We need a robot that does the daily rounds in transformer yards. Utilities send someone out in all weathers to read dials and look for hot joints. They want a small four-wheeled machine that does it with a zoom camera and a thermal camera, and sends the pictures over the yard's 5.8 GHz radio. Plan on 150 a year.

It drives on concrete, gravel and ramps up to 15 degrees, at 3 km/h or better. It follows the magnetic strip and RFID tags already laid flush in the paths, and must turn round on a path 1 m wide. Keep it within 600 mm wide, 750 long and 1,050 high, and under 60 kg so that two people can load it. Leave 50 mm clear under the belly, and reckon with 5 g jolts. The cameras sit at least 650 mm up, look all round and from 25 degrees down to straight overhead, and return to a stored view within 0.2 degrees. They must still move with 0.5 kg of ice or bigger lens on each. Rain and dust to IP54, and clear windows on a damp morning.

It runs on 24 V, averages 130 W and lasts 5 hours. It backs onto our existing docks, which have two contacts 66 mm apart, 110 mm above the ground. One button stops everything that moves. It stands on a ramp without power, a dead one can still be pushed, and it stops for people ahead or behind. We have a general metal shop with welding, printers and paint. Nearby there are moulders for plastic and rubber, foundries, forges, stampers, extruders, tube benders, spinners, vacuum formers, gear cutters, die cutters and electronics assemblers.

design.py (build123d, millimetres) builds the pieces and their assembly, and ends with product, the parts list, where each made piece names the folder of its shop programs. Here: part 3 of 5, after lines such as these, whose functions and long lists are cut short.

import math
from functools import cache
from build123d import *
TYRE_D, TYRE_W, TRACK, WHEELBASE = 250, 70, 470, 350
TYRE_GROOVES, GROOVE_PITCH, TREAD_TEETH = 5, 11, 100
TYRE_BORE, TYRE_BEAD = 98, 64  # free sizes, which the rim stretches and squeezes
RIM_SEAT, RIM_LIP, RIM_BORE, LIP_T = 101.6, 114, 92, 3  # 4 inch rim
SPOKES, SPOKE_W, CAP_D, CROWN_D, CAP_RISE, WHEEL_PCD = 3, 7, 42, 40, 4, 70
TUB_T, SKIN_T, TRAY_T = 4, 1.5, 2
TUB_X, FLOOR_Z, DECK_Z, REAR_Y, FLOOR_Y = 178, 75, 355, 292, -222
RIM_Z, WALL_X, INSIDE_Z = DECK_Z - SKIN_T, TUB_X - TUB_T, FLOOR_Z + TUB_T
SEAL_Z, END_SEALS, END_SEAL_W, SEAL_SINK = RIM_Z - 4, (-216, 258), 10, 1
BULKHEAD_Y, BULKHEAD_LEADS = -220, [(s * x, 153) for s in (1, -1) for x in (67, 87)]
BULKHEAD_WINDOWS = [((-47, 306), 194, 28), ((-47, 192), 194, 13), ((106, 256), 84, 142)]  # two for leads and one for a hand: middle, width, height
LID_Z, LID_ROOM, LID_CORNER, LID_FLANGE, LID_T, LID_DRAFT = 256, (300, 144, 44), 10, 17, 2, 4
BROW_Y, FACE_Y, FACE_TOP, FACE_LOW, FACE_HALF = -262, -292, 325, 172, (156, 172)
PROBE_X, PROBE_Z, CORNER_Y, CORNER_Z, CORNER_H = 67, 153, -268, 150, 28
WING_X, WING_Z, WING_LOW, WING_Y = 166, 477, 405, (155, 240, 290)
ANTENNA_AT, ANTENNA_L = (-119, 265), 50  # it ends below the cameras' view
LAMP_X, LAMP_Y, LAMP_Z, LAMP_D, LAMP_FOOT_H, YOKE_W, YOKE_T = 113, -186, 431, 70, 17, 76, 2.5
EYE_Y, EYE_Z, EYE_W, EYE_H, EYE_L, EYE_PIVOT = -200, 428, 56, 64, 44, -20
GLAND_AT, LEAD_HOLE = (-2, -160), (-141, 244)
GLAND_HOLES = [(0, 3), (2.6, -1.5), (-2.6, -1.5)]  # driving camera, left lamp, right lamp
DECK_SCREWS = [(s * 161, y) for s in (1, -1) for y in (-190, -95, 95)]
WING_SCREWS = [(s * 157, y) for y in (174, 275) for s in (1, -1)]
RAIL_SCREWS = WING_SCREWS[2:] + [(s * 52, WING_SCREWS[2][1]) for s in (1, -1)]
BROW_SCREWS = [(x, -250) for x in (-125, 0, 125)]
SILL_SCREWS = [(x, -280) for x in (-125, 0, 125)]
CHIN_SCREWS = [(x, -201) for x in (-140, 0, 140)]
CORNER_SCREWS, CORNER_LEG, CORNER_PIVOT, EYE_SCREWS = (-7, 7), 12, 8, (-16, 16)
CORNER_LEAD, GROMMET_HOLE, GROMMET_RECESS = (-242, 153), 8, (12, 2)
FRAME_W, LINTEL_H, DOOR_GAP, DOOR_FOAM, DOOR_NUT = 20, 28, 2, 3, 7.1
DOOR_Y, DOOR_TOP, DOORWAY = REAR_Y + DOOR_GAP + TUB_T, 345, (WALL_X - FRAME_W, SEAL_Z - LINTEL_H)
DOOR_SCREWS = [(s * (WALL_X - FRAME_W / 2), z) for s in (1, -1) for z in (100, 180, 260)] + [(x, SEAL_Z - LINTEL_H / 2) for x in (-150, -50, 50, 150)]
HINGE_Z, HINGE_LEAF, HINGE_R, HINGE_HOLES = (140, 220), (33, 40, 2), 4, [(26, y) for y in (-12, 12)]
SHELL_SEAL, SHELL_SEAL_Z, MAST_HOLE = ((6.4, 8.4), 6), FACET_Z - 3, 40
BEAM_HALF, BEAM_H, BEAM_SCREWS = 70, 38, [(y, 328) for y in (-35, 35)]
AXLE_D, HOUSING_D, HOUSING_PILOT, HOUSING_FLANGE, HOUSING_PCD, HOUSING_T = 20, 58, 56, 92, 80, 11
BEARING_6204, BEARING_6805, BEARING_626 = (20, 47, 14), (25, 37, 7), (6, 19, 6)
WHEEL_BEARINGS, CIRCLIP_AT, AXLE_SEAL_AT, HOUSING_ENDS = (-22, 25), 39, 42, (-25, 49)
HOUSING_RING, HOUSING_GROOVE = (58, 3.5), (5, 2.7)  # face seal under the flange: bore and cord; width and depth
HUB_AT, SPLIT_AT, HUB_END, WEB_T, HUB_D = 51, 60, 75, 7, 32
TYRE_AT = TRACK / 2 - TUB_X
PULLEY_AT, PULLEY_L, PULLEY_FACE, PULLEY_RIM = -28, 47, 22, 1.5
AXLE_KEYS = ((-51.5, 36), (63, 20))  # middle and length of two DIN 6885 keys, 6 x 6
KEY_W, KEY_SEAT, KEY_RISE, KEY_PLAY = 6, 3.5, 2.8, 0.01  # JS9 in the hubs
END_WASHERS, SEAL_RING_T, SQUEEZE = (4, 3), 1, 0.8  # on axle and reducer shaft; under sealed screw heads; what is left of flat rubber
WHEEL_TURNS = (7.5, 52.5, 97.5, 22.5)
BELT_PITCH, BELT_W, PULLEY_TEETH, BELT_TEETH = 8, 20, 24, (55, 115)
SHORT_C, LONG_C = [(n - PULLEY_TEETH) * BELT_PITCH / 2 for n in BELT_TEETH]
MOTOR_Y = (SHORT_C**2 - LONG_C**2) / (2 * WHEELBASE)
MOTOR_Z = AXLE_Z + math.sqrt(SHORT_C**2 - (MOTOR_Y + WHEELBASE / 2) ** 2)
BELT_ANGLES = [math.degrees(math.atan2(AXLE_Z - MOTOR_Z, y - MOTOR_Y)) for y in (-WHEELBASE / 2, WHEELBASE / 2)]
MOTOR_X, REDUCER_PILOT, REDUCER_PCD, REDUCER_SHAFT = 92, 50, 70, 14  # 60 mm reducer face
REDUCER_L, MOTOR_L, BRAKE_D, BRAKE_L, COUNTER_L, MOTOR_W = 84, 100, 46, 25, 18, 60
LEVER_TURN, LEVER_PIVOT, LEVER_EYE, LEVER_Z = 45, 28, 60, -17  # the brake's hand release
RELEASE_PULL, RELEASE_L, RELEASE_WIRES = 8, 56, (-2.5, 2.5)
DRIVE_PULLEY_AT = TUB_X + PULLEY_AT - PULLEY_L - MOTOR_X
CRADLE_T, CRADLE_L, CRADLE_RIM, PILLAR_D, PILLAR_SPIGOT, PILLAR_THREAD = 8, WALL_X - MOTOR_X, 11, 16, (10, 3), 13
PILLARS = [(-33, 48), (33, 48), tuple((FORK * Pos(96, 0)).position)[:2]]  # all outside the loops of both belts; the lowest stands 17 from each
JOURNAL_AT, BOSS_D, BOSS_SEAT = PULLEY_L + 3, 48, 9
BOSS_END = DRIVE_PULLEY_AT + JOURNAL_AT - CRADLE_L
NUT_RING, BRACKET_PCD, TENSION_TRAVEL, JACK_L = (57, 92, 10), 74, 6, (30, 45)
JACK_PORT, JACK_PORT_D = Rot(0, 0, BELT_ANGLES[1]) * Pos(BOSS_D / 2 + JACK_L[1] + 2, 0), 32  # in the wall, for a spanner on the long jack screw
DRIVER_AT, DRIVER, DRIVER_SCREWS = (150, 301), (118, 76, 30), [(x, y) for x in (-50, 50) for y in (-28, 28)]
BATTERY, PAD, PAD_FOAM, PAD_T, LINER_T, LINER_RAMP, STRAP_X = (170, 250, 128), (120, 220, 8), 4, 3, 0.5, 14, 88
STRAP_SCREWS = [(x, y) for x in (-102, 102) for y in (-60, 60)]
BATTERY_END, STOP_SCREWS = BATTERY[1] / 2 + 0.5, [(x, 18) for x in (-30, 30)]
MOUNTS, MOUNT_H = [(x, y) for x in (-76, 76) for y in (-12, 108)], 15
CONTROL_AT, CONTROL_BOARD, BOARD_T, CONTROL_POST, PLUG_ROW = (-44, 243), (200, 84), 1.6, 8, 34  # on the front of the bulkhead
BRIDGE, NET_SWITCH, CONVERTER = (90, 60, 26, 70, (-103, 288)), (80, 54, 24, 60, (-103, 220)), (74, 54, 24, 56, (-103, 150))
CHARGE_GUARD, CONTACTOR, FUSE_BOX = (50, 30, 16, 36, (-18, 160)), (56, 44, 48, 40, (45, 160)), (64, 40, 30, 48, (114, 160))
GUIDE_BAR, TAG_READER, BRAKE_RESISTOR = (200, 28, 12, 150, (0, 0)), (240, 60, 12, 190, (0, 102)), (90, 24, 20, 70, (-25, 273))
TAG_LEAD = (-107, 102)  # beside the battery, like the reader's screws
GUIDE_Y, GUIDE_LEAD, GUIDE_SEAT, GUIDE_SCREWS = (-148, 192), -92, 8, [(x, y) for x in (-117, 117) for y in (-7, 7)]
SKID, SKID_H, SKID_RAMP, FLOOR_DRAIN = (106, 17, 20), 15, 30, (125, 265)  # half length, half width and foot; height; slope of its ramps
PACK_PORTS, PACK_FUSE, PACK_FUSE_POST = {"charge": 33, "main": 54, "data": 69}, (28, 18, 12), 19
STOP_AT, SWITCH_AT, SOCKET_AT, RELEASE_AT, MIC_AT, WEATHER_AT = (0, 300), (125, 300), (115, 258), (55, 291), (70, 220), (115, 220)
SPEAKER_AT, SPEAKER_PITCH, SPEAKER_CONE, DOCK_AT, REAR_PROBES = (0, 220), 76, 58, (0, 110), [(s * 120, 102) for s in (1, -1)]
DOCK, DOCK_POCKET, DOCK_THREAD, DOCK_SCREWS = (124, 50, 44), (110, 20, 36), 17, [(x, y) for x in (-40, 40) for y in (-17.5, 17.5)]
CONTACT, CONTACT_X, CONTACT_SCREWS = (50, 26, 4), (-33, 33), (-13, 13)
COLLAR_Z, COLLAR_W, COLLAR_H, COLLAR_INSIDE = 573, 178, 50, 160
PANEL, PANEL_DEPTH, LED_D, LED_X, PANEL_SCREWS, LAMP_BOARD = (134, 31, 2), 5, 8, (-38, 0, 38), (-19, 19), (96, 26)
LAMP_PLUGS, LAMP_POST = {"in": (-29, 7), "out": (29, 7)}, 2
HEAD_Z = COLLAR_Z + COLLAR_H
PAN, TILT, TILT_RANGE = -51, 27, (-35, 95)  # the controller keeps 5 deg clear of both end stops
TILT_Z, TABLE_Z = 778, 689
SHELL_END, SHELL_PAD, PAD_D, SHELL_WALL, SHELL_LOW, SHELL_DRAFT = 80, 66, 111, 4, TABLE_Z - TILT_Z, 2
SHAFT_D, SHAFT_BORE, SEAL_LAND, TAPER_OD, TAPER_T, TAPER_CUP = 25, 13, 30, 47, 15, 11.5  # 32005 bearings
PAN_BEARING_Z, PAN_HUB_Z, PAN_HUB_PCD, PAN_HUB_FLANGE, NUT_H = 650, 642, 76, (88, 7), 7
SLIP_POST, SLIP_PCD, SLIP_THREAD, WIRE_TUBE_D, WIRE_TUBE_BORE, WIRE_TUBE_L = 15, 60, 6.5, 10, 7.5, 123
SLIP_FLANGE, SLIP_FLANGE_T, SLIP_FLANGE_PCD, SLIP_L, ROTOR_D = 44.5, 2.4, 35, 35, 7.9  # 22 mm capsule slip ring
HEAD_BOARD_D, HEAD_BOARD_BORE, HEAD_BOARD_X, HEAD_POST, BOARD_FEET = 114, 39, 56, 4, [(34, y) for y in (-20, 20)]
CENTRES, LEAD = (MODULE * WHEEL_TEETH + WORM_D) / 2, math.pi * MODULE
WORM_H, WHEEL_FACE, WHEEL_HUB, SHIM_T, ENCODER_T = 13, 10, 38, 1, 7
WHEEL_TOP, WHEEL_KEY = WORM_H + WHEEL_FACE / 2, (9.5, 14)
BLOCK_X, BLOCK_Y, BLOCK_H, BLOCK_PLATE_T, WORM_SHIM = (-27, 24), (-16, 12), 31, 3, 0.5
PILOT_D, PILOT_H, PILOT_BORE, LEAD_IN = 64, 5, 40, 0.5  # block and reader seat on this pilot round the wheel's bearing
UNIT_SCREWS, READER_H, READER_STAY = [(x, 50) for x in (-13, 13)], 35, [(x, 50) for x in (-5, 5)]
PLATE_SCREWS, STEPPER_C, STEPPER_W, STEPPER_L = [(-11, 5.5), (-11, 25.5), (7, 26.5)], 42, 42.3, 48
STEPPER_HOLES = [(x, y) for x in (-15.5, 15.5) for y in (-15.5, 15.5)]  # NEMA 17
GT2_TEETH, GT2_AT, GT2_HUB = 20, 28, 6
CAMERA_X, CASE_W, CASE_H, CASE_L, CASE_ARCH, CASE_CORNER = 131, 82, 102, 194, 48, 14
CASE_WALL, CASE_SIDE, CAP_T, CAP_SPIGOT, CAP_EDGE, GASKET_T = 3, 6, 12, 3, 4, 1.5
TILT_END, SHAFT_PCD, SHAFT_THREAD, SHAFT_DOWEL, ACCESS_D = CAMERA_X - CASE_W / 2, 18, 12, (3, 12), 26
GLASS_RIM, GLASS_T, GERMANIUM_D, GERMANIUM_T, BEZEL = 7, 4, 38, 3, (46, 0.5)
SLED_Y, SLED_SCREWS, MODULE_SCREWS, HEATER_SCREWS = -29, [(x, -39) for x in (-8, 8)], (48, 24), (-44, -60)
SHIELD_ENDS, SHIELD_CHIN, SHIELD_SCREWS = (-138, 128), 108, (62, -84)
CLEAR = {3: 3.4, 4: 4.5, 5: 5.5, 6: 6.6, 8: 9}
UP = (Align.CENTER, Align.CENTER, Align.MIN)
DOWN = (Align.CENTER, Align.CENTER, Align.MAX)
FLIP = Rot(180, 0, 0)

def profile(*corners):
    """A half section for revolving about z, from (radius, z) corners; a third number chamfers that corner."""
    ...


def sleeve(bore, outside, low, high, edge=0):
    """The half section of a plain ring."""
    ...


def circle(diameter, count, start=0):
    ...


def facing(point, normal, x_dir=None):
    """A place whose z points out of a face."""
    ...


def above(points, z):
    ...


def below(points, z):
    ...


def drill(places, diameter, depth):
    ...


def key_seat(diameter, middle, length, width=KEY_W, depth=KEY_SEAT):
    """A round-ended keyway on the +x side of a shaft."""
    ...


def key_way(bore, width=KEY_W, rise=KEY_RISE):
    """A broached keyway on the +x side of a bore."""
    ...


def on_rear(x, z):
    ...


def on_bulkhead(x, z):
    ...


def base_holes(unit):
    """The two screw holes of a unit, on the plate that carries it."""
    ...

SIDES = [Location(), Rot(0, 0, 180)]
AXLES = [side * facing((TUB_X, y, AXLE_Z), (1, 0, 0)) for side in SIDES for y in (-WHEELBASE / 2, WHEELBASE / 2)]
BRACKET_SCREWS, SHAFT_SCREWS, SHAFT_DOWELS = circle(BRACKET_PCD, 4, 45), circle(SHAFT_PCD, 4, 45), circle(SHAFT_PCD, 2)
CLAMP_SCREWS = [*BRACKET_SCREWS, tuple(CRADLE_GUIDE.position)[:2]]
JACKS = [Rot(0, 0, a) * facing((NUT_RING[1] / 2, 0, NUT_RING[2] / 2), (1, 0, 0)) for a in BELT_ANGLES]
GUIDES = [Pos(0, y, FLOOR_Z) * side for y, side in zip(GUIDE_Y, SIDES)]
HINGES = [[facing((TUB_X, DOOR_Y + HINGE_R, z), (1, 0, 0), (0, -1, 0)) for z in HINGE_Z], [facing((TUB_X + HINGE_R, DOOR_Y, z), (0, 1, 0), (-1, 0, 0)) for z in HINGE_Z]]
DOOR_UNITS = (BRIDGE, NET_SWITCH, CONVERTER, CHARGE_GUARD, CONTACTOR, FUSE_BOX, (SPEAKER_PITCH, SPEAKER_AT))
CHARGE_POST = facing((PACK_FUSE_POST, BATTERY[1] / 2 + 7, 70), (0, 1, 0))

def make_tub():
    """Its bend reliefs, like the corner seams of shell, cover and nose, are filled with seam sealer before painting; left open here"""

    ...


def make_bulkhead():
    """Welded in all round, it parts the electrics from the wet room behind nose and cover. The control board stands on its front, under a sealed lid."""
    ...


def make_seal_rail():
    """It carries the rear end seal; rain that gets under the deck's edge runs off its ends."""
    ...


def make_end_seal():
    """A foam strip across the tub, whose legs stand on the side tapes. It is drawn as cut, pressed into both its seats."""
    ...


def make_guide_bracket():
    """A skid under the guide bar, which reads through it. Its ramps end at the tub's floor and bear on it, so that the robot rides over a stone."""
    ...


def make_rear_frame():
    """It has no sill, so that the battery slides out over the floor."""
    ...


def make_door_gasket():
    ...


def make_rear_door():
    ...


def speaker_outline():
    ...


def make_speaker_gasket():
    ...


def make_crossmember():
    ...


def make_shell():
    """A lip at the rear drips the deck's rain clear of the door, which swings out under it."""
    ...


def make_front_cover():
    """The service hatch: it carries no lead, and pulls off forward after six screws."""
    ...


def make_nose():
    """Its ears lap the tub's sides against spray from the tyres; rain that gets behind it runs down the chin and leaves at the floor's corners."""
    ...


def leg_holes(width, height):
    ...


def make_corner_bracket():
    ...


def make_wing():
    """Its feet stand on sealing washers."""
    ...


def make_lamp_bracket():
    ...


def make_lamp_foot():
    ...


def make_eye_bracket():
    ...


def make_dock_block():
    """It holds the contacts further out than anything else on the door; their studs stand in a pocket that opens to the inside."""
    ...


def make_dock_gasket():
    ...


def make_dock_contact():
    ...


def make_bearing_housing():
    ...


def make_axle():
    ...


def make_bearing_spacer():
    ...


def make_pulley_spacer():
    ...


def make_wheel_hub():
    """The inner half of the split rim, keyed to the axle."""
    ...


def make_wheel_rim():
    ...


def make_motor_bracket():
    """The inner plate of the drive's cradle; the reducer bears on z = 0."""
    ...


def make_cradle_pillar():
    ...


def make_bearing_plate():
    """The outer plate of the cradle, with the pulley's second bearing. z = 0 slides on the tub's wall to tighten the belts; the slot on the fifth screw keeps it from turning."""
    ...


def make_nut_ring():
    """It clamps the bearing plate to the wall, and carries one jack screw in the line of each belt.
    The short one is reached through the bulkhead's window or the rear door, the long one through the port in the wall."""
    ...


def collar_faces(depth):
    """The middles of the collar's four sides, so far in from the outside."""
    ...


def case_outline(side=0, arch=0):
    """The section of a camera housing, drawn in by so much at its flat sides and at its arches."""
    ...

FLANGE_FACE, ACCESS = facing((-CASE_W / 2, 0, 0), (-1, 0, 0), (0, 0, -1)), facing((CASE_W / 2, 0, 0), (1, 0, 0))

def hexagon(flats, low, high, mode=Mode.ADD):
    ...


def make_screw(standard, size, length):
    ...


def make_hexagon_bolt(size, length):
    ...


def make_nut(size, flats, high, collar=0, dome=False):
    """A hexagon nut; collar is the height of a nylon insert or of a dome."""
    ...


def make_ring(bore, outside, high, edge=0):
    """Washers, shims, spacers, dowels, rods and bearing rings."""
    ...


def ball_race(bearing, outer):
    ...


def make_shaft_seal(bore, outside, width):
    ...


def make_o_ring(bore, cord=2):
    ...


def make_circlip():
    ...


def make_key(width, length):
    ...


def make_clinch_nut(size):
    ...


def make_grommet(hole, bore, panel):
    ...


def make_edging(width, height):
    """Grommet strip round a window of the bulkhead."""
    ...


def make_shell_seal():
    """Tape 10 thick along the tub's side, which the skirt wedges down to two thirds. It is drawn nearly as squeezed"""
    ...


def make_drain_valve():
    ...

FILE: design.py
def make_hinge_leaf(pin):
    """One leaf, with its knuckle on half of the height."""
    (width, high, thick), along = HINGE_LEAF, Plane((0, 0, HINGE_R), z_dir=(0, 1, 0))
    with BuildPart() as leaf:
        with BuildSketch():
            Polygon((0, 0), (HINGE_R + 0.5, 0), (HINGE_R + 0.5, -high / 2), (width, -high / 2), (width, high / 2), (0, high / 2), align=None)
        extrude(amount=thick)
        with Locations(along):
            Cylinder(HINGE_R, high / 2, align=UP)
            Cylinder(2 if pin else 2.05, high, mode=Mode.ADD if pin else Mode.SUBTRACT)
        drill(above(HINGE_HOLES, thick), CLEAR[4], thick)
    return leaf.part


def make_rubber_mount():
    with BuildPart() as mount:
        Cylinder(7.5, MOUNT_H, align=UP)
        drill([FLIP, Pos(0, 0, MOUNT_H)], 4, 5)
    return mount.part


# ---------------------------------------------------------------- bought units

def make_tyre():
    """Ribbed and foam-filled, so that its rolling radius stays the same."""
    half, top = TYRE_W / 2, TYRE_D / 2
    crown = lambda z: top - 2.5 * (z / 28) ** 2
    grooves = [(k - TYRE_GROOVES // 2) * GROOVE_PITCH for k in range(TYRE_GROOVES)]
    with BuildPart() as tyre:
        with BuildSketch(Plane.XZ):
            with BuildLine():
                for s in (1, -1):
                    Polyline((TYRE_BORE / 2, 0), (TYRE_BORE / 2, s * TYRE_BEAD / 2), (RIM_LIP / 2 + 0.5, s * TYRE_BEAD / 2), (RIM_LIP / 2 + 3, s * (half - 2.5)))
                    ThreePointArc((RIM_LIP / 2 + 3, s * (half - 2.5)), (88, s * half), (top - 13, s * (half - 1.2)))
                    ThreePointArc((top - 13, s * (half - 1.2)), (top - 6.5, s * (half - 2.3)), (crown(29), s * 29))
                ThreePointArc((crown(29), 29), (top, 0), (crown(29), -29))
            make_face()
            with Locations(*[(crown(z), z) for z in grooves]):
                Rectangle(6, 2.6, mode=Mode.SUBTRACT)
            with Locations((100, half), (100, -half)):
                Rectangle(1.5, 2.4, mode=Mode.SUBTRACT)
        revolve(axis=Axis.Z)
        with PolarLocations(0, TREAD_TEETH, 180 / TREAD_TEETH):  # the ribs' sawtooth edges
            with Locations(*[(crown(z), 0, z) for z in grooves]):
                Box(5, 4, 4, rotation=(45, 0, 0), mode=Mode.SUBTRACT)
    return tyre.part


def toothed(teeth, pitch, low, high):
    """The toothed part of a timing pulley, with a groove on +x."""
    radius = pitch * teeth / (2 * math.pi) - 0.1 * pitch
    with BuildSketch(Plane.XY.offset(low)) as section:
        Circle(radius)
        with PolarLocations(radius - 0.1 * pitch, teeth):
            Circle(0.33 * pitch, mode=Mode.SUBTRACT)
    extrude(section.sketch, amount=high - low)


def belt_pulley(face, bore, key, rise):
    with BuildPart() as pulley:
        toothed(PULLEY_TEETH, BELT_PITCH, PULLEY_RIM, PULLEY_RIM + face)
        with Locations((0, 0, 0), (0, 0, PULLEY_RIM + face)):
            Cylinder(33, PULLEY_RIM, align=UP)
        Cylinder(19, PULLEY_L, align=UP)
        drill([FLIP], bore, PULLEY_L)
        key_way(bore, key, rise)
    return pulley.part


def make_axle_pulley():
    return belt_pulley(PULLEY_FACE, AXLE_D, KEY_W, KEY_RISE)


def make_drive_pulley():
    """Its hub is the journal of the outer bearing, 6805 on k6."""
    end, journal = JOURNAL_AT + BEARING_6805[2], BEARING_6805[0] / 2 + 0.005
    with BuildPart() as pulley:
        add(belt_pulley(2 * PULLEY_FACE, REDUCER_SHAFT, 5, 2.3))
        revolve(profile((10.5, PULLEY_L), (14, PULLEY_L), (14, JOURNAL_AT), (journal, JOURNAL_AT), (journal, end, 0.5), (10.5, end)), Axis.Z)
    return pulley.part


def hub_screws(radius):
    return [Rot(0, 0, a) * facing((radius, 0, GT2_HUB / 2), (1, 0, 0)) for a in (0, 90)]


def make_small_pulley(bore):
    with BuildPart() as pulley:
        Cylinder(8, GT2_HUB, align=UP)
        toothed(GT2_TEETH, 2, GT2_HUB, 13)
        with Locations((0, 0, 13)):
            Cylinder(8, 1, align=UP)
        drill([FLIP], bore, 14)
        drill(hub_screws(8), 3, 6.3)
    return pulley.part


def make_belt(pitch, pulley_teeth, centres, width, phase=0):
    """Round two equal pulleys, at the origin and on +x."""
    radius = pitch * pulley_teeth / (2 * math.pi)

    def along(s, out):
        far, s = divmod(s % (2 * centres + 2 * math.pi * radius), centres + math.pi * radius)
        turn = max(s - centres, 0) / radius
        x, y = min(s, centres) + (radius + out) * math.sin(turn), (radius + out) * math.cos(turn)
        return (centres - x, -y, -width / 2) if far else (x, y, -width / 2)

    tooth = [(-0.31, -0.093), (-0.17, -0.43), (0.17, -0.43), (0.31, -0.093)]
    inside = Wire.make_polygon([along((k + phase + s) * pitch, out * pitch) for k in range(round(2 * centres / pitch) + pulley_teeth) for s, out in tooth])
    with BuildSketch(Plane.XY.offset(-width / 2)) as back:
        SlotCenterPoint((centres / 2, 0), (0, 0), 2 * radius + 0.45 * pitch)
    with BuildPart() as belt:
        extrude(Face(back.sketch.face().outer_wire(), [inside]), amount=width, dir=(0, 0, 1))
    return belt.part


def square_body(width, corner, low, high):
    with BuildSketch(Plane.XY.offset(low)) as section:
        Rectangle(width, width)
        chamfer(section.vertices(), corner)
    extrude(section.sketch, amount=high - low)


def make_reducer():
    with BuildPart() as reducer:
        square_body(MOTOR_W, 1.5, -14, 0)
        square_body(MOTOR_W, 4, -REDUCER_L, 18 - REDUCER_L)
        Cylinder(MOTOR_W / 2 - 0.5, REDUCER_L, align=DOWN)
        Cylinder(REDUCER_PILOT / 2, 3, align=UP)
        drill([Pos(0, 0, 3)], 17.1, 20)
        drill(above(circle(REDUCER_PCD, 4, 45), 0), 5, 10)
    return reducer.part


def make_reducer_shaft():
    end = DRIVE_PULLEY_AT + PULLEY_L - 0.5
    with BuildPart() as shaft:
        revolve(profile((0, -17), (8.5, -17), (8.5, DRIVE_PULLEY_AT), (REDUCER_SHAFT / 2, DRIVE_PULLEY_AT), (REDUCER_SHAFT / 2, end, 0.5), (0, end)), Axis.Z)
        key_seat(REDUCER_SHAFT, DRIVE_PULLEY_AT + PULLEY_L / 2, 36, 5, 3)
        drill([Pos(0, 0, end)], 5, 13)
    return shaft.part


def make_drive_motor():
    with BuildPart() as motor:
        square_body(MOTOR_W, 5, -MOTOR_L, 0)
        with Locations((0, MOTOR_W / 2, 14 - MOTOR_L)):
            Box(20, 16, 18)
    return motor.part


def make_motor_brake():
    with BuildPart() as brake:
        revolve(sleeve(0, BRAKE_D, -BRAKE_L, 0, 0.6), Axis.Z)
        with Locations((0, BRAKE_D / 2, -BRAKE_L / 2)):
            Box(10, 10, 12)
        with Locations(Rot(0, 0, LEVER_TURN)):  # the release lever's fork, and the arm that its cable's sheath bears on
            Box(LEVER_EYE + 5, 8, 3, align=(Align.MIN, Align.CENTER, Align.MAX))
            with Locations((LEVER_EYE, 0, 0)):
                Cylinder(1.5, 3, align=DOWN, mode=Mode.SUBTRACT)
            with Locations((LEVER_PIVOT - 2, -3.5, LEVER_Z), (LEVER_PIVOT - 2, 3.5, LEVER_Z)):
                Box(12, 2.8, 8)
            with Locations((LEVER_PIVOT, 0, LEVER_Z)):
                Cylinder(1.55, 10, rotation=(90, 0, 0), mode=Mode.SUBTRACT)
    return brake.part


def make_brake_lever():
    with BuildPart() as lever:
        with BuildSketch(Plane.XZ):
            SlotCenterPoint(((LEVER_EYE - LEVER_PIVOT) / 2, 0), (0, 0), 6)
        extrude(amount=2, both=True)
        Cylinder(1.5, 10, rotation=(90, 0, 0))
    return lever.part


def make_release_barrel():
    with BuildPart() as barrel:
        add(make_panel_unit(16, RELEASE_L, (10, 0), (10, 4, 1)))
        drill([Pos(0, 0, 4)], 8.1, RELEASE_L)
        drill(below([(x, 0) for x in RELEASE_WIRES], -RELEASE_L), 2, 4)
    return barrel.part


def make_release_knob():
    with BuildPart() as knob:
        revolve(profile((0, -40), (4, -40), (4, 0), (6, 0), (6, 10), (14, 13, 1), (14, 19, 2), (0, 19)), Axis.Z)
    return knob.part


def make_motor_encoder():
    with BuildPart() as encoder:
        revolve(profile((0, 0), (25, 0), (25, -COUNTER_L, 3), (0, -COUNTER_L)), Axis.Z)
        with Locations((0, 25, -COUNTER_L / 2 + 1)):
            Box(14, 10, 10)
    return encoder.part

def make_motor_driver():
    length, width, high = DRIVER
    with BuildPart() as driver:
        Box(length, width, high, align=UP)
        with Locations(*[(0, y, high) for y in range(-30, 31, 10)]):
            Box(length, 5, 12, mode=Mode.SUBTRACT)
        with Locations((-length / 2, 0, 13)):
            Box(14, width - 12, 14)
        drill(below(DRIVER_SCREWS, 0), 4, 8)
    return driver.part


def make_boxed_unit(unit, plug=True):
    """Electronics in a case, with two threads in its base and its sockets on top."""
    length, width, high, pitch, _ = unit
    with BuildPart() as case:
        with BuildSketch():
            RectangleRounded(length, width, 3)
        extrude(amount=high)
        if plug:
            with Locations((0, 0, high)):
                Box(0.7 * length, 14, 6, align=UP)
        drill(below([(s * pitch / 2, 0) for s in (1, -1)], 0), 4, 8)
    return case.part


def make_guide_sensor():
    """z = 0 bears on the tub's floor, and its lead leaves in a recess that takes the grommet."""
    length, width, high, *_ = GUIDE_BAR
    with BuildPart() as sensor:
        with BuildSketch():
            RectangleRounded(length, width, 3)
        extrude(amount=-high)
        drill(below(base_holes(GUIDE_BAR), -high), CLEAR[4], high)
        drill(below(base_holes(GUIDE_BAR), -high), 8, high - GUIDE_SEAT)
        drill([Pos(GUIDE_LEAD, 0)], *GROMMET_RECESS)
    return sensor.part


def make_tag_reader():
    """Its base bears on the tub's floor, and its lead leaves in a recess that takes the grommet."""
    with BuildPart() as reader:
        add(make_boxed_unit(TAG_READER, False))
        drill(below([(TAG_LEAD[0], 0)], 0), *GROMMET_RECESS)
    return reader.part


def make_charge_fuse():
    with BuildPart() as holder:
        with Locations((PACK_FUSE[0] / 4, 0)):
            Box(*PACK_FUSE, align=UP)
        fillet(holder.edges().filter_by(Axis.Z), 3)
        drill([FLIP], CLEAR[5], PACK_FUSE[2])
    return holder.part


def make_battery():
    with BuildPart() as battery:
        Box(*BATTERY, align=UP)
        fillet(battery.edges().filter_by(Axis.Z), 6)
        with Locations((45, BATTERY[1] / 2, 70)):
            Box(60, 14, 18)
        drill([CHARGE_POST], 5, 10)
        with BuildSketch(Plane.XY.offset(34)):  # the handle
            with Locations((0, BATTERY[1] / 2)):
                RectangleRounded(116, 76, 14)
                RectangleRounded(96, 56, 5, mode=Mode.SUBTRACT)
        extrude(amount=14)
    return battery.part


def make_speaker():
    with BuildPart() as speaker:
        extrude(speaker_outline(), amount=10)
        revolve(profile((0, 10), (31, 10), (18, 20), (18, 30, 1), (0, 30)), Axis.Z)
        revolve(profile((0, 0), (SPEAKER_CONE / 2, 0), (8, 10), (0, 10)), Axis.Z, mode=Mode.SUBTRACT)
        drill(below([(s * SPEAKER_PITCH / 2, 0) for s in (1, -1)], 0), 4, 8)
    return speaker.part


def make_panel_unit(thread, length, *outside, bore=0):
    """What sits in one panel hole under a nut: its threaded barrel, and its outline above the panel."""
    with BuildPart() as unit:
        revolve(profile((bore / 2, -length), (thread / 2, -length, 0.5), (thread / 2, 0), *outside, (bore / 2, outside[-1][1])), Axis.Z)
    return unit.part


def make_stop_mushroom():
    with BuildPart() as head:
        revolve(profile((0, 0), (9, 0), (9, 9), (20, 9, 1.5), (20, 28), (0, 28)), Axis.Z)
        fillet(head.edges().group_by(Axis.Z)[-1], 9.5)
    return head.part


def make_stop_contacts():
    with BuildPart() as contacts:
        Box(29.5, 29.5, 6, align=UP)
        Box(38, 20, 34, align=UP)
    return contacts.part


def make_gland():
    """Its seal has one hole for each of the three 4 mm leads."""
    with BuildPart() as gland:
        add(make_panel_unit(20, 8, (10, 22), (7.5, 28)))
        hexagon(24, 0, 5)
        hexagon(24, 11, 22)
        drill(above(GLAND_HOLES, 28), 4, 36)
    return gland.part


def make_corner_sensor():
    with BuildPart() as sensor:
        Box(CORNER_H - 2 * SKIN_T, 22, 2 * (CORNER_LEG - CORNER_PIVOT))
        fillet(sensor.edges().filter_by(Axis.X), 2)
        Cylinder(CLEAR[3] / 2, CORNER_H, rotation=(0, 90, 0), mode=Mode.SUBTRACT)
    return sensor.part


def make_spotlight():
    inside = YOKE_W / 2 - YOKE_T
    with BuildPart() as lamp:
        revolve(profile((0, -28), (20, -28, 3), (30, -12), (31, 9), (LAMP_D / 2, 10, 1), (LAMP_D / 2, 22, 2.5), (27, 22, 0.8), (27, 17), (0, 17)), Axis.Z)
        Cylinder(6, 2 * inside, rotation=(0, 90, 0))
        drill(leg_holes(2 * inside, 0), 5, 8)
    return lamp.part


def make_spotlight_face():
    with BuildPart() as face:
        Cylinder(27, 2, align=UP)
        drill(above(circle(25, 3, 90), 2), 18, 2)
    return face.part


def make_lens(diameter, rim, crown):
    with BuildPart() as lens:
        with BuildSketch(Plane.XZ):
            with BuildLine():
                Polyline((0, rim + crown), (0, 0), (diameter / 2, 0), (diameter / 2, rim))
                TangentArc((0, rim + crown), (diameter / 2, rim), tangent=(1, 0))
            make_face()
        revolve(axis=Axis.Z)
    return lens.part


def eye_pivots(width):
    return [Pos(0, EYE_PIVOT) * place for place in leg_holes(width, 0)]


def make_driving_camera():
    with BuildPart() as camera:
        Box(EYE_W, EYE_H, EYE_L)
        fillet(camera.edges().filter_by(Axis.Z), 5)
        with Locations((0, 5, EYE_L / 2)):
            Cylinder(14, 4, align=UP)
        drill([Pos(0, 5, EYE_L / 2 + 4)], 22, 4)
        drill(eye_pivots(EYE_W), 5, 8)
    return camera.part


def make_led():
    with BuildPart() as led:
        add(make_lens(LED_D, 7.5, 3.5))
        Cylinder(LED_D / 2 + 0.6, 1.5, align=UP)
        with Locations((-1.27, 0), (1.27, 0)):
            Box(0.6, 0.6, 3, align=DOWN)
    return led.part


def make_stepper():
    with BuildPart() as motor:
        square_body(STEPPER_W, 4.5, -STEPPER_L, 0)
        Cylinder(11, 2, align=UP)
        with Locations((0, 0, -STEPPER_L)):
            Box(16, 16, 4, align=DOWN)
        drill([Pos(0, 0, 2)], 5.1, 12)
        drill(above(STEPPER_HOLES, 0), 3, 4.5)
    return motor.part


def make_encoder_reader():
    y = UNIT_SCREWS[0][1]
    with BuildPart() as reader:
        with Locations((0, y)):
            Box(35, 13, READER_H, align=UP)
        with Locations((0, 24.5, WHEEL_TOP + 1)):
            Box(18, y - 24.5, ENCODER_T, align=(Align.CENTER, Align.MIN, Align.MIN))
        Box(18, y, PILOT_H - 1, align=(Align.CENTER, Align.MIN, Align.MIN))
        drill([FLIP], PILOT_D, PILOT_H)
        drill(below(UNIT_SCREWS, 0), 4, 9)
        drill(above(READER_STAY, READER_H), 3, 6)
    return reader.part


def make_slip_ring():
    with BuildPart() as ring:
        revolve(profile((0, -SLIP_L), (11, -SLIP_L, 1), (11, -SLIP_FLANGE_T), (SLIP_FLANGE / 2, -SLIP_FLANGE_T), (SLIP_FLANGE / 2, 0), (ROTOR_D / 2 + 0.1, 0), (ROTOR_D / 2 + 0.1, -12), (0, -12)), Axis.Z)
        drill(above(circle(SLIP_FLANGE_PCD, 3), 0), CLEAR[5], SLIP_FLANGE_T)
    return ring.part


def sled_holes(places):
    return [facing((0, SLED_Y, z), (0, -1, 0)) for z in places]


def make_zoom_camera():
    with BuildPart() as camera:
        with Locations((0, 0, 14)):
            Box(50, -2 * SLED_Y, 76, align=UP)
        revolve(profile((0, 90), (24, 90), (24, 104, 1), (20, 104), (17, 99), (0, 101)), Axis.Z)
        drill(sled_holes(MODULE_SCREWS), 3, 6)
    return camera.part


def make_thermal_camera():
    with BuildPart() as camera:
        with Locations((0, (22 + SLED_Y) / 2, 14)):
            Box(44, 22 - SLED_Y, 46, align=UP)
        revolve(profile((0, 60), (17, 60), (17, 70), (22, 76), (22, 102, 1), (17, 102), (17, 99), (0, 101)), Axis.Z)
        drill(sled_holes(MODULE_SCREWS), 3, 6)
    return camera.part


def make_heater():
    middle = sum(HEATER_SCREWS) / 2
    with BuildPart() as heater:
        with Locations((0, SLED_Y + 20, middle)):
            Box(40, 40, 28)
        revolve(Pos(0, SLED_Y + 24, 0) * sleeve(12, 28, middle - 14, middle + 14), Axis((0, SLED_Y + 24, 0), (0, 0, 1)), 330, mode=Mode.SUBTRACT)
        drill(sled_holes(HEATER_SCREWS), 3, 6)
    return heater.part


def make_zoom_window():
    with BuildPart() as window:
        extrude(case_outline(GLASS_RIM + 0.15, GLASS_RIM + 0.15), amount=GLASS_T)
    return window.part


# ---------------------------------------------------------------- places

SPUN = [axle * Rot(0, 0, turn) for axle, turn in zip(AXLES, WHEEL_TURNS)]
MOTORS = [side * facing((MOTOR_X, MOTOR_Y, MOTOR_Z), (1, 0, 0)) for side in SIDES]
OUTER_PLATES = [motor * Pos(0, 0, CRADLE_L) for motor in MOTORS]
BRAKES = [motor * Pos(0, 0, -REDUCER_L - MOTOR_L) for motor in MOTORS]
LEVERS = [brake * Rot(0, 0, LEVER_TURN) * Pos(LEVER_PIVOT, 0, LEVER_Z) for brake in BRAKES]
BEAM_ENDS = [facing((s * TUB_X, y, z), (s, 0, 0)) for s in (1, -1) for y, z in BEAM_SCREWS]
CORNERS = [facing((s * (TUB_X + SKIN_T), CORNER_Y, CORNER_Z), (s, 0, 0), (0, 0, 1)) for s in (1, -1)]
PROBES = [facing((s * PROBE_X, FACE_Y, PROBE_Z), (0, -1, 0)) for s in (1, -1)]
FORWARD = Rot(90, 0, 0)
LAMPS = [Pos(s * LAMP_X, LAMP_Y, LAMP_Z) * FORWARD for s in (1, -1)]
OPTICS = [lamp * Pos(0, 0, 17) * Rot(0, 0, turn) for lamp, turn in zip(LAMPS, (60, 0))]
LAMP_FEET = [Pos(s * LAMP_X, LAMP_Y, DECK_Z) for s in (1, -1)]
EYE = Pos(0, EYE_Y, EYE_Z) * FORWARD
BATTERY_STOP = Pos(0, BATTERY_END, INSIDE_Z)
BATTERY_SCREWS = [Pos(x, y, INSIDE_Z) for x, y in STRAP_SCREWS] + [BATTERY_STOP * Pos(p) for p in STOP_SCREWS]
DOCK_FACE = on_rear(*DOCK_AT) * Pos(0, 0, SQUEEZE * GASKET_T)
CONTACT_HOLES = [DOCK_FACE * Pos(x + dx, 0) for x in CONTACT_X for dx in CONTACT_SCREWS]
CONTROL, LID = on_bulkhead(*CONTROL_AT) * Pos(0, 0, CONTROL_POST), on_bulkhead(0, LID_Z)
COLLAR = Pos(0, 0, COLLAR_Z)
LAMP_BOARDS = [COLLAR * face for face in collar_faces((COLLAR_W - COLLAR_INSIDE) / 2 + LAMP_POST)]
LAMP_PANELS = [COLLAR * face for face in collar_faces(PANEL_DEPTH)]
BASE, TABLE = Pos(0, 0, HEAD_Z), Pos(0, 0, TABLE_Z) * Rot(0, 0, PAN)
HEAD = Pos(0, 0, TILT_Z) * Rot(0, 0, PAN)
HALVES = [HEAD, HEAD * Rot(0, 0, 180)]
TILTED = HEAD * Rot(-TILT, 0, 0)
TILT_SHAFT = TILTED * facing((0, 0, 0), (1, 0, 0))
SHAFT_PINS = [TILT_SHAFT * hole for hole in above(SHAFT_DOWELS, TILT_END - SHAFT_DOWEL[1] / 2)]
UNITS = [TABLE * Rot(0, 0, 180), HEAD * facing((-SHELL_PAD, 0, 0), (1, 0, 0), (0, 0, -1))]
WHEELS = [Pos(0, 0, TABLE_Z), TILT_SHAFT * Pos(0, 0, -SHELL_PAD)]
WORMS = [unit * facing((0, -CENTRES, WORM_H), (1, 0, 0), (0, -1, 0)) for unit in UNITS]
PLATES = [unit * facing((BLOCK_X[1], -CENTRES, 0), (1, 0, 0)) for unit in UNITS]
STEPPERS = [plate * Pos(0, WORM_H + STEPPER_C) for plate in PLATES]
TAPERS = [Pos(0, 0, PAN_BEARING_Z + TAPER_T) * FLIP, Pos(0, 0, TABLE_Z - TAPER_T)]
HEAD_BOARD = HEAD * facing((HEAD_BOARD_X, 0, 0), (-1, 0, 0), (0, 0, 1))
TILT_SEATS = [half * facing((SHELL_PAD, 0, 0), (1, 0, 0)) for half in HALVES]
SLIP = BASE * Pos(0, 0, -SLIP_POST - TRAY_T)
CAMERAS = [TILTED * Pos(s * CAMERA_X, 0, 0) * FORWARD for s in (1, -1)]
CASES = [CAMERAS[0], CAMERAS[1] * Rot(0, 0, 180)]
FLANGES = [case * FLANGE_FACE for case in CASES]
BACKS = [camera * Rot(0, 180, 0) for camera in CAMERAS]
SHIELD_SEATS = [case * facing((CASE_W / 2, 0, z), (1, 0, 0)) for case in CASES for z in SHIELD_SCREWS]


def in_rear(x, z):
    return facing((x, DOOR_Y - TUB_T, z), (0, -1, 0))


def on_seal(*places):
    """Where units sit on the rear door, each on its squeezed rubber washer."""
    return [on_rear(*p) * Pos(0, 0, SQUEEZE * SEAL_RING_T) for p in places]


def lift(places, z):
    return [place * Pos(0, 0, z) for place in places]


def under(places, z):
    """The far side of a plate, so far behind these places."""
    return [place * Pos(0, 0, -z) * FLIP for place in places]


def each(places, spots):
    return [place * spot for place in places for spot in spots]


placed, fasteners = {}, {}


def fit(name, piece, places):
    """Copies of a piece; their places are kept for the order of assembly."""
    placed[name] = places
    return [place * piece for place in places]


def screws(name, standard, size, length, places, finish="stainless steel"):
    fasteners[name] = {"bought": f"{standard} M{size}x{length}", "finish": finish}
    return fit(name, make_hexagon_bolt(size, length) if standard == HEX else make_screw(standard, size, length), places)


def clinch_nuts(name, size, places):
    fasteners[name] = {"bought": f"CLINCH M{size}"}
    return fit(name, make_clinch_nut(size), places)


# Every thread without a nylon-insert nut is set with medium threadlocker, which also seals the holes that are tapped through.
CAP, BUTTON, SUNK, GRUB, HEX = "ISO4762", "ISO7380", "ISO10642", "ISO4026", "ISO4017"
BLACK = "blackened steel"

if __name__ == "__main__":
    here = [Location()]
    lanes = [DRIVE_PULLEY_AT + PULLEY_RIM + k * PULLEY_FACE for k in (0.5, 1.5)]
    belt_phases = [angle * PULLEY_TEETH / 360 % 1 for angle in BELT_ANGLES]
    bonded_seal, small_seal, sealing_ring = make_ring(6.7, 11, SEAL_RING_T), make_ring(4.1, 7.2, SEAL_RING_T), make_ring(4.2, 8, SEAL_RING_T)
    assembly = Compound(children=[
        *fit("Tub", make_tub(), here),  # Tub
        *fit("Rear frame", make_rear_frame(), [Pos(0, REAR_Y, 0) * FORWARD]),  # Rear frame
        *fit("Bulkhead", make_bulkhead(), here),  # Bulkhead
        *fit("Seal rail", make_seal_rail(), here),  # Seal rail
        *fit("Rail standoff", make_ring(4, DOOR_NUT, RIM_Z - SEAL_Z + TRAY_T), above(RAIL_SCREWS, SEAL_Z - TRAY_T)),  # Rail standoff
        *fit("End seal", make_end_seal(), [Pos(0, y + END_SEAL_W, 0) * FORWARD for y in END_SEALS]),  # End seal
        *fit("Door standoff", make_ring(4, DOOR_NUT, TUB_T + DOOR_GAP), lift([on_rear(*p) for p in DOOR_SCREWS], -2 * TUB_T - DOOR_GAP)),  # Door standoff
        *fit("Door gasket", make_door_gasket(), [Pos(0, DOOR_Y - TUB_T, 0) * FORWARD]),  # Door gasket
        *fit("Rear door", make_rear_door(), [Pos(0, DOOR_Y, 0) * FORWARD]),  # Rear door
        *screws("Door screw", BUTTON, 4, 10, [on_rear(*p) for p in DOOR_SCREWS]),  # Door screw
        *fit("Fixed hinge leaf", make_hinge_leaf(True), HINGES[0]),  # Fixed hinge leaf
        *fit("Door hinge leaf", make_hinge_leaf(False), HINGES[1]),  # Door hinge leaf
        *screws("Hinge screw", BUTTON, 4, 6, each(HINGES[0] + HINGES[1], above(HINGE_HOLES, HINGE_LEAF[2]))),  # Hinge screw
        *fit("Crossmember", make_crossmember(), [Pos(0, 0, RIM_Z)]),  # Crossmember
        *clinch_nuts("Crossmember nut", 5, under(BEAM_ENDS, 2 * TUB_T + 0.1)),  # Crossmember nut
        *screws("Crossmember screw", BUTTON, 5, 12, BEAM_ENDS),  # Crossmember screw
        *fit("Shell", make_shell(), here),  # Shell
        *fit("Shell seal", make_shell_seal(), [Pos(0, (sum(END_SEALS) + END_SEAL_W) / 2) * side * Pos(TUB_X, 0, SHELL_SEAL_Z) for side in SIDES]),  # Shell seal
        *fit("Deck screw seal", small_seal, above(DECK_SCREWS + RAIL_SCREWS[2:], DECK_Z)),  # Deck screw seal
        *screws("Deck screw", BUTTON, 4, 8, lift(placed["Deck screw seal"], SEAL_RING_T)),  # Deck screw
        *screws("Brow screw", BUTTON, 4, 8, above(BROW_SCREWS, DECK_Z)),  # Brow screw
        *fit("Front cover", make_front_cover(), here),  # Front cover
        *clinch_nuts("Cover nut", 4, below(BROW_SCREWS, RIM_Z - SKIN_T) + above(SILL_SCREWS, FACE_LOW + SKIN_T)),  # Cover nut
        *screws("Cover screw", BUTTON, 4, 8, below(SILL_SCREWS, FACE_LOW - SKIN_T)),  # Cover screw
        *fit("Nose", make_nose(), here),  # Nose
        *screws("Nose screw", BUTTON, 4, 8, below(CHIN_SCREWS, FLOOR_Z - SKIN_T), BLACK),  # Nose screw
        *fit("Range probe", make_panel_unit(18, 36, (11, 0), (11, 3, 1), (7, 3), (7, 2)), PROBES + on_seal(*REAR_PROBES)),  # Range probe
        *fit("Probe nut", make_nut(18, 22, 4), under(PROBES, SKIN_T) + [in_rear(*p) for p in REAR_PROBES]),  # Probe nut
        *fit("Corner bracket", make_corner_bracket(), CORNERS),  # Corner bracket
        *screws("Corner screw", BUTTON, 4, 8, each(CORNERS, above([(0, y) for y in CORNER_SCREWS], SKIN_T))),  # Corner screw
        *fit("Corner sensor", make_corner_sensor(), lift(CORNERS, CORNER_PIVOT)),  # Corner sensor
        *screws("Sensor bolt", CAP, 3, 35, each(CORNERS, leg_holes(CORNER_H, CORNER_PIVOT)[:1])),  # Sensor bolt
        *fit("Sensor nut", make_nut(3, 5.5, 2.4, 1.6), each(CORNERS, leg_holes(CORNER_H, CORNER_PIVOT)[1:])),  # Sensor nut
        *fit("Wing", make_wing(), here),  # Wing
        *fit("Wing seal", small_seal, above(WING_SCREWS, DECK_Z) + above(WING_SCREWS, DECK_Z + SEAL_RING_T + SKIN_T)),  # Wing seal
        *screws("Wing screw", BUTTON, 4, 10, lift(placed["Wing seal"][4:], SEAL_RING_T), BLACK),  # Wing screw
        *fit("Antenna", make_panel_unit(12, 12, (11, 0), (11, 8, 2), (6.5, 10), (6, ANTENNA_L, 1.5)), above([ANTENNA_AT], WING_Z)),  # Antenna
        *fit("Antenna nut", make_nut(12, 15, 2.5), below([ANTENNA_AT], WING_Z - SKIN_T)),  # Antenna nut
        *fit("Lamp foot", make_lamp_foot(), LAMP_FEET),  # Lamp foot
        *fit("Lamp bracket", make_lamp_bracket(), lift(LAMP_FEET, LAMP_FOOT_H)),  # Lamp bracket
        *screws("Lamp bolt", BUTTON, 6, 35, lift(LAMP_FEET, LAMP_FOOT_H + YOKE_T), BLACK),  # Lamp bolt
        *fit("Lamp bolt seal", bonded_seal, under(LAMP_FEET, SKIN_T)),  # Lamp bolt seal
        *fit("Lamp nut", make_nut(6, 10, 5.2, 1.8), lift(placed["Lamp bolt seal"], SEAL_RING_T)),  # Lamp nut
        *fit("Spotlight", make_spotlight(), LAMPS),  # Spotlight
        *fit("Spotlight face", make_spotlight_face(), OPTICS),  # Spotlight face
        *fit("Spotlight lens", make_lens(18, 2, 1.5), each(OPTICS, above(circle(25, 3, 90), 0))),  # Spotlight lens
        *fit("Eye bracket", make_eye_bracket(), [Pos(0, EYE_Y, DECK_Z)]),  # Eye bracket
        *screws("Eye screw", BUTTON, 4, 12, above([(x, EYE_Y) for x in EYE_SCREWS], DECK_Z + YOKE_T)),  # Eye screw
        *fit("Eye screw seal", small_seal, below([(x, EYE_Y) for x in EYE_SCREWS], RIM_Z)),  # Eye screw seal
        *fit("Eye nut", make_nut(4, 7, 3.2, 1.8), lift(placed["Eye screw seal"], SEAL_RING_T)),  # Eye nut
        *fit("Driving camera", make_driving_camera(), [EYE]),  # Driving camera
        *fit("Driving lens", make_lens(22, 2, 1.5), [EYE * Pos(0, 5, EYE_L / 2)]),  # Driving lens
        *screws("Pivot screw", BUTTON, 5, 8, each(LAMPS, leg_holes(YOKE_W, 0)) + each([EYE], eye_pivots(EYE_W + 2 * YOKE_T)), BLACK),  # Pivot screw
        *fit("Gland", make_gland(), above([GLAND_AT], DECK_Z)),  # Gland
        *fit("Gland nut", make_nut(20, 24, 3), below([GLAND_AT], RIM_Z)),  # Gland nut
        *fit("Deck grommet", make_grommet(GROMMET_HOLE, 5, SKIN_T), above([LEAD_HOLE], DECK_Z)),  # Deck grommet
        *fit("Side grommet", make_grommet(GROMMET_HOLE, 3, TUB_T), [facing((s * TUB_X, *CORNER_LEAD), (s, 0, 0)) for s in (1, -1)]),  # Side grommet
        *fit("Bulkhead grommet", make_grommet(GROMMET_HOLE, 3, TRAY_T), [on_bulkhead(*p) for p in BULKHEAD_LEADS]),  # Bulkhead grommet
        *fit("Upper edging", make_edging(*BULKHEAD_WINDOWS[0][1:]), [on_bulkhead(*BULKHEAD_WINDOWS[0][0])]),  # Upper edging
        *fit("Lower edging", make_edging(*BULKHEAD_WINDOWS[1][1:]), [on_bulkhead(*BULKHEAD_WINDOWS[1][0])]),  # Lower edging
        *fit("Floor grommet", make_grommet(GROMMET_HOLE, 3, TUB_T), each(GUIDES, [Pos(GUIDE_LEAD, 0, TUB_T)]) + above([TAG_LEAD], INSIDE_Z)),  # Floor grommet
        *fit("Wall plug", make_grommet(JACK_PORT_D, 0, TUB_T), lift(each(OUTER_PLATES, [JACK_PORT]), TUB_T)),  # Wall plug
        *fit("Drain valve", make_drain_valve(), below([FLOOR_DRAIN], FLOOR_Z)),  # Drain valve
        *fit("Mast grommet", make_grommet(MAST_HOLE, MAST_HOLE - 4, TUB_T), [Pos(0, 0, RIM_Z)]),  # Mast grommet
        # Rear door and floor
        *fit("Switch seal", make_ring(22, 29, SEAL_RING_T), [on_rear(*STOP_AT), on_rear(*SWITCH_AT)]),  # Switch seal
        *fit("Stop button", make_panel_unit(22, 14, (14.75, 0), (14.75, 11, 1)), on_seal(STOP_AT)),  # Stop button
        *fit("Stop mushroom", make_stop_mushroom(), lift(on_seal(STOP_AT), 11)),  # Stop mushroom
        *fit("Main switch", make_panel_unit(22, 42, (14.5, 0), (14.5, 6, 1), (9, 6), (8, 20, 2)), on_seal(SWITCH_AT)),  # Main switch
        *fit("Switch nut", make_nut(22, 27, 4), [in_rear(*STOP_AT), in_rear(*SWITCH_AT)]),  # Switch nut
        *fit("Stop contacts", make_stop_contacts(), under(on_seal(STOP_AT), 14)),  # Stop contacts
        *fit("Socket seal", make_ring(16, 20, SEAL_RING_T), [on_rear(*SOCKET_AT), on_rear(*RELEASE_AT)]),  # Socket seal
        *fit("Charge socket", make_panel_unit(16, 12, (10, 0), (10, 3), (7.5, 3), (7.5, 14, 0.5)), on_seal(SOCKET_AT)),  # Charge socket
        *fit("Release barrel", make_release_barrel(), on_seal(RELEASE_AT)),  # Release barrel
        *fit("Release knob", make_release_knob(), lift(on_seal(RELEASE_AT), 4)),  # Release knob
        *fit("Socket nut", make_nut(16, 19, 2.5), [in_rear(*SOCKET_AT), in_rear(*RELEASE_AT)]),  # Socket nut
        *fit("Rear probe seal", make_ring(12, 16, SEAL_RING_T), [on_rear(*MIC_AT), on_rear(*WEATHER_AT)]),  # Rear probe seal
        *fit("Microphone", make_panel_unit(12, 20, (8, 0), (8, 8, 2)), on_seal(MIC_AT)),  # Microphone
        *fit("Weather probe", make_panel_unit(12, 20, (8, 0), (8, 4), (6, 4), (6, 24, 2)), on_seal(WEATHER_AT)),  # Weather probe
        *fit("Rear probe nut", make_nut(12, 15, 2.5), [in_rear(*MIC_AT), in_rear(*WEATHER_AT)]),  # Rear probe nut
        *fit("Range probe seal", make_ring(18, 22, SEAL_RING_T), [on_rear(*p) for p in REAR_PROBES]),  # Range probe seal
        *fit("Speaker gasket", make_speaker_gasket(), [in_rear(*SPEAKER_AT)]),  # Speaker gasket
        *fit("Speaker", make_speaker(), lift([in_rear(*SPEAKER_AT)], SQUEEZE * GASKET_T)),  # Speaker
        *fit("Radio bridge", make_boxed_unit(BRIDGE), [in_rear(*BRIDGE[4])]),  # Radio bridge
        *fit("Network switch", make_boxed_unit(NET_SWITCH), [in_rear(*NET_SWITCH[4])]),  # Network switch
        *fit("Converter", make_boxed_unit(CONVERTER), [in_rear(*CONVERTER[4])]),  # Converter
        *fit("Charge guard", make_boxed_unit(CHARGE_GUARD), [in_rear(*CHARGE_GUARD[4])]),  # Charge guard
        *fit("Contactor", make_boxed_unit(CONTACTOR), [in_rear(*CONTACTOR[4])]),  # Contactor
        *fit("Fuse box", make_boxed_unit(FUSE_BOX), [in_rear(*FUSE_BOX[4])]),  # Fuse box
        *fit("Rear screw seal", small_seal, [on_rear(*p) for unit in DOOR_UNITS for p in base_holes(unit)]),  # Rear screw seal
        *screws("Rear screw", BUTTON, 4, 12, lift(placed["Rear screw seal"], SEAL_RING_T)),  # Rear screw
        *fit("Dock gasket", make_dock_gasket(), [on_rear(*DOCK_AT)]),  # Dock gasket
        *fit("Dock block", make_dock_block(), [DOCK_FACE]),  # Dock block
        *fit("Dock contact", make_dock_contact(), [DOCK_FACE * Pos(x, 0, DOCK[2]) for x in CONTACT_X]),  # Dock contact
        *screws("Contact screw", SUNK, 4, 20, lift(CONTACT_HOLES, DOCK[2] + CONTACT[2])),  # Contact screw
        *fit("Contact seal", small_seal, under(CONTACT_HOLES, -DOCK_POCKET[2])),  # Contact seal
        *fit("Contact nut", make_nut(4, 7, 3.2, 1.8), lift(placed["Contact seal"], SEAL_RING_T)),  # Contact nut
        *screws("Dock screw", BUTTON, 5, 20, each([in_rear(*DOCK_AT)], above(DOCK_SCREWS, 0))),  # Dock screw
        *fit("Guide bracket", make_guide_bracket(), GUIDES),  # Guide bracket
        *fit("Guide sensor", make_guide_sensor(), GUIDES),  # Guide sensor
        *screws("Guide sensor screw", BUTTON, 4, 12, each(GUIDES, below(base_holes(GUIDE_BAR), -GUIDE_SEAT))),  # Guide sensor screw
        *screws("Guide screw", BUTTON, 4, 6, each(GUIDES, below(GUIDE_SCREWS, -TRAY_T)), BLACK),  # Guide screw
        *fit("Tag reader", make_tag_reader(), below([TAG_READER[4]], FLOOR_Z)),  # Tag reader
        *screws("Floor screw", BUTTON, 4, 10, above(base_holes(TAG_READER), INSIDE_Z)),  # Floor screw
        # Axle units and wheels
        *fit("Bearing housing", make_bearing_housing(), AXLES),  # Bearing housing
        *fit("Housing O-ring", make_o_ring(*HOUSING_RING), lift(AXLES, HOUSING_GROOVE[1] / 2)),  # Housing O-ring
        *fit("Housing screw seal", bonded_seal, each(AXLES, below(circle(HOUSING_PCD, 4, 45), -TUB_T))),  # Housing screw seal
        *screws("Housing screw", CAP, 6, 16, lift(placed["Housing screw seal"], SEAL_RING_T)),  # Housing screw
        *fit("Wheel bearing outer", ball_race(BEARING_6204, True), each(AXLES, [Pos(0, 0, z) for z in WHEEL_BEARINGS])),  # Wheel bearing outer

        *fit("Wheel bearing inner", ball_race(BEARING_6204, False), each(AXLES, [Pos(0, 0, z) for z in WHEEL_BEARINGS])),  # Wheel bearing inner
        *fit("Bearing spacer", make_bearing_spacer(), lift(AXLES, WHEEL_BEARINGS[0] + BEARING_6204[2])),  # Bearing spacer
        *fit("Circlip", make_circlip(), lift(AXLES, CIRCLIP_AT)),  # Circlip
        *fit("Axle seal", make_shaft_seal(25, 47, 7), lift(AXLES, AXLE_SEAL_AT)),  # Axle seal
        *fit("Axle", make_axle(), SPUN),  # Axle
        *fit("Pulley key", make_key(KEY_W, AXLE_KEYS[0][1]), each(SPUN, [Pos(AXLE_D / 2 - KEY_SEAT, 0, AXLE_KEYS[0][0])])),  # Pulley key
        *fit("Hub key", make_key(KEY_W, AXLE_KEYS[1][1]), each(SPUN, [Pos(AXLE_D / 2 - KEY_SEAT, 0, AXLE_KEYS[1][0])])),  # Hub key
        *fit("Pulley spacer", make_pulley_spacer(), lift(AXLES, PULLEY_AT)),  # Pulley spacer
        *fit("Axle pulley", make_axle_pulley(), [axle * (Pos(0, 0, PULLEY_AT) * FLIP if k % 2 else Pos(0, 0, PULLEY_AT - PULLEY_L)) for k, axle in enumerate(SPUN)]),  # Axle pulley
        *fit("Axle washer", make_ring(8.4, 23, END_WASHERS[0]), each(AXLES, [Pos(0, 0, PULLEY_AT - PULLEY_L) * FLIP, Pos(0, 0, HUB_END)])),  # Axle washer
        *screws("Axle screw", BUTTON, 8, 20, lift(placed["Axle washer"], END_WASHERS[0])),  # Axle screw
        *fit("Wheel hub", make_wheel_hub(), SPUN),  # Wheel hub
        *fit("Tyre", make_tyre(), lift(AXLES, TYRE_AT)),  # Tyre
        *fit("Wheel rim", make_wheel_rim(), SPUN),  # Wheel rim
        *screws("Wheel bolt", CAP, 8, 16, each(SPUN, above(circle(WHEEL_PCD, SPOKES, 60), SPLIT_AT + WEB_T)), BLACK),  # Wheel bolt
        # Drives
        *fit("Motor bracket", make_motor_bracket(), MOTORS),  # Motor bracket
        *fit("Cradle pillar", make_cradle_pillar(), each(MOTORS, above(PILLARS, CRADLE_T))),  # Cradle pillar
        *fit("Bearing plate", make_bearing_plate(), OUTER_PLATES),  # Bearing plate
        *screws("Pillar screw", SUNK, 6, 16, each(MOTORS, below(PILLARS, 0) + above(PILLARS, CRADLE_L))),  # Pillar screw
        *fit("Nut ring", make_nut_ring(), lift(OUTER_PLATES, -CRADLE_T - NUT_RING[2])),  # Nut ring
        *screws("Jack screw", HEX, 5, JACK_L[0], each(placed["Nut ring"], lift(JACKS[:1], BOSS_D / 2 + JACK_L[0] - NUT_RING[1] / 2))),  # Jack screw
        *screws("Long jack screw", HEX, 5, JACK_L[1], each(placed["Nut ring"], lift(JACKS[1:], BOSS_D / 2 + JACK_L[1] - NUT_RING[1] / 2))),  # Long jack screw
        *fit("Bracket washer", bonded_seal, each(OUTER_PLATES, above(CLAMP_SCREWS, TUB_T))),  # Bracket washer
        *screws("Bracket screw", HEX, 6, 25, lift(placed["Bracket washer"], SEAL_RING_T)),  # Bracket screw
        *fit("Drive bearing outer", ball_race(BEARING_6805, True), lift(OUTER_PLATES, BOSS_END)),  # Drive bearing outer
        *fit("Drive bearing inner", ball_race(BEARING_6805, False), lift(OUTER_PLATES, BOSS_END)),  # Drive bearing inner
        *fit("Reducer", make_reducer(), MOTORS),  # Reducer
        *fit("Reducer shaft", make_reducer_shaft(), MOTORS),  # Reducer shaft
        *fit("Drive motor", make_drive_motor(), lift(MOTORS, -REDUCER_L)),  # Drive motor
        *fit("Motor brake", make_motor_brake(), BRAKES),  # Motor brake
        *fit("Brake lever", make_brake_lever(), LEVERS),  # Brake lever
        *fit("Motor encoder", make_motor_encoder(), lift(MOTORS, -REDUCER_L - MOTOR_L - BRAKE_L)),  # Motor encoder
        *screws("Reducer screw", SUNK, 5, 16, each(MOTORS, above(circle(REDUCER_PCD, 4, 45), CRADLE_T))),  # Reducer screw
        *fit("Drive key", make_key(5, 36), each(MOTORS, [Pos(REDUCER_SHAFT / 2 - 3, 0, DRIVE_PULLEY_AT + PULLEY_L / 2)])),  # Drive key
        *fit("Drive pulley", make_drive_pulley(), lift(MOTORS, DRIVE_PULLEY_AT)),  # Drive pulley
        *fit("Drive washer", make_ring(5.3, 20, END_WASHERS[1]), lift(MOTORS, DRIVE_PULLEY_AT + PULLEY_L)),  # Drive washer
        *screws("Drive screw", CAP, 5, 14, lift(placed["Drive washer"], END_WASHERS[1])),  # Drive screw
        *fit("Short belt", make_belt(BELT_PITCH, PULLEY_TEETH, SHORT_C, BELT_W, belt_phases[0]), each(MOTORS, [Pos(0, 0, lanes[0]) * Rot(0, 0, BELT_ANGLES[0])])),  # Short belt
        *fit("Long belt", make_belt(BELT_PITCH, PULLEY_TEETH, LONG_C, BELT_W, belt_phases[1]), each(MOTORS, [Pos(0, 0, lanes[1]) * Rot(0, 0, BELT_ANGLES[1])])),  # Long belt
        *fit("Motor driver", make_motor_driver(), each(SIDES, [facing((WALL_X, *DRIVER_AT), (-1, 0, 0))])),  # Motor driver
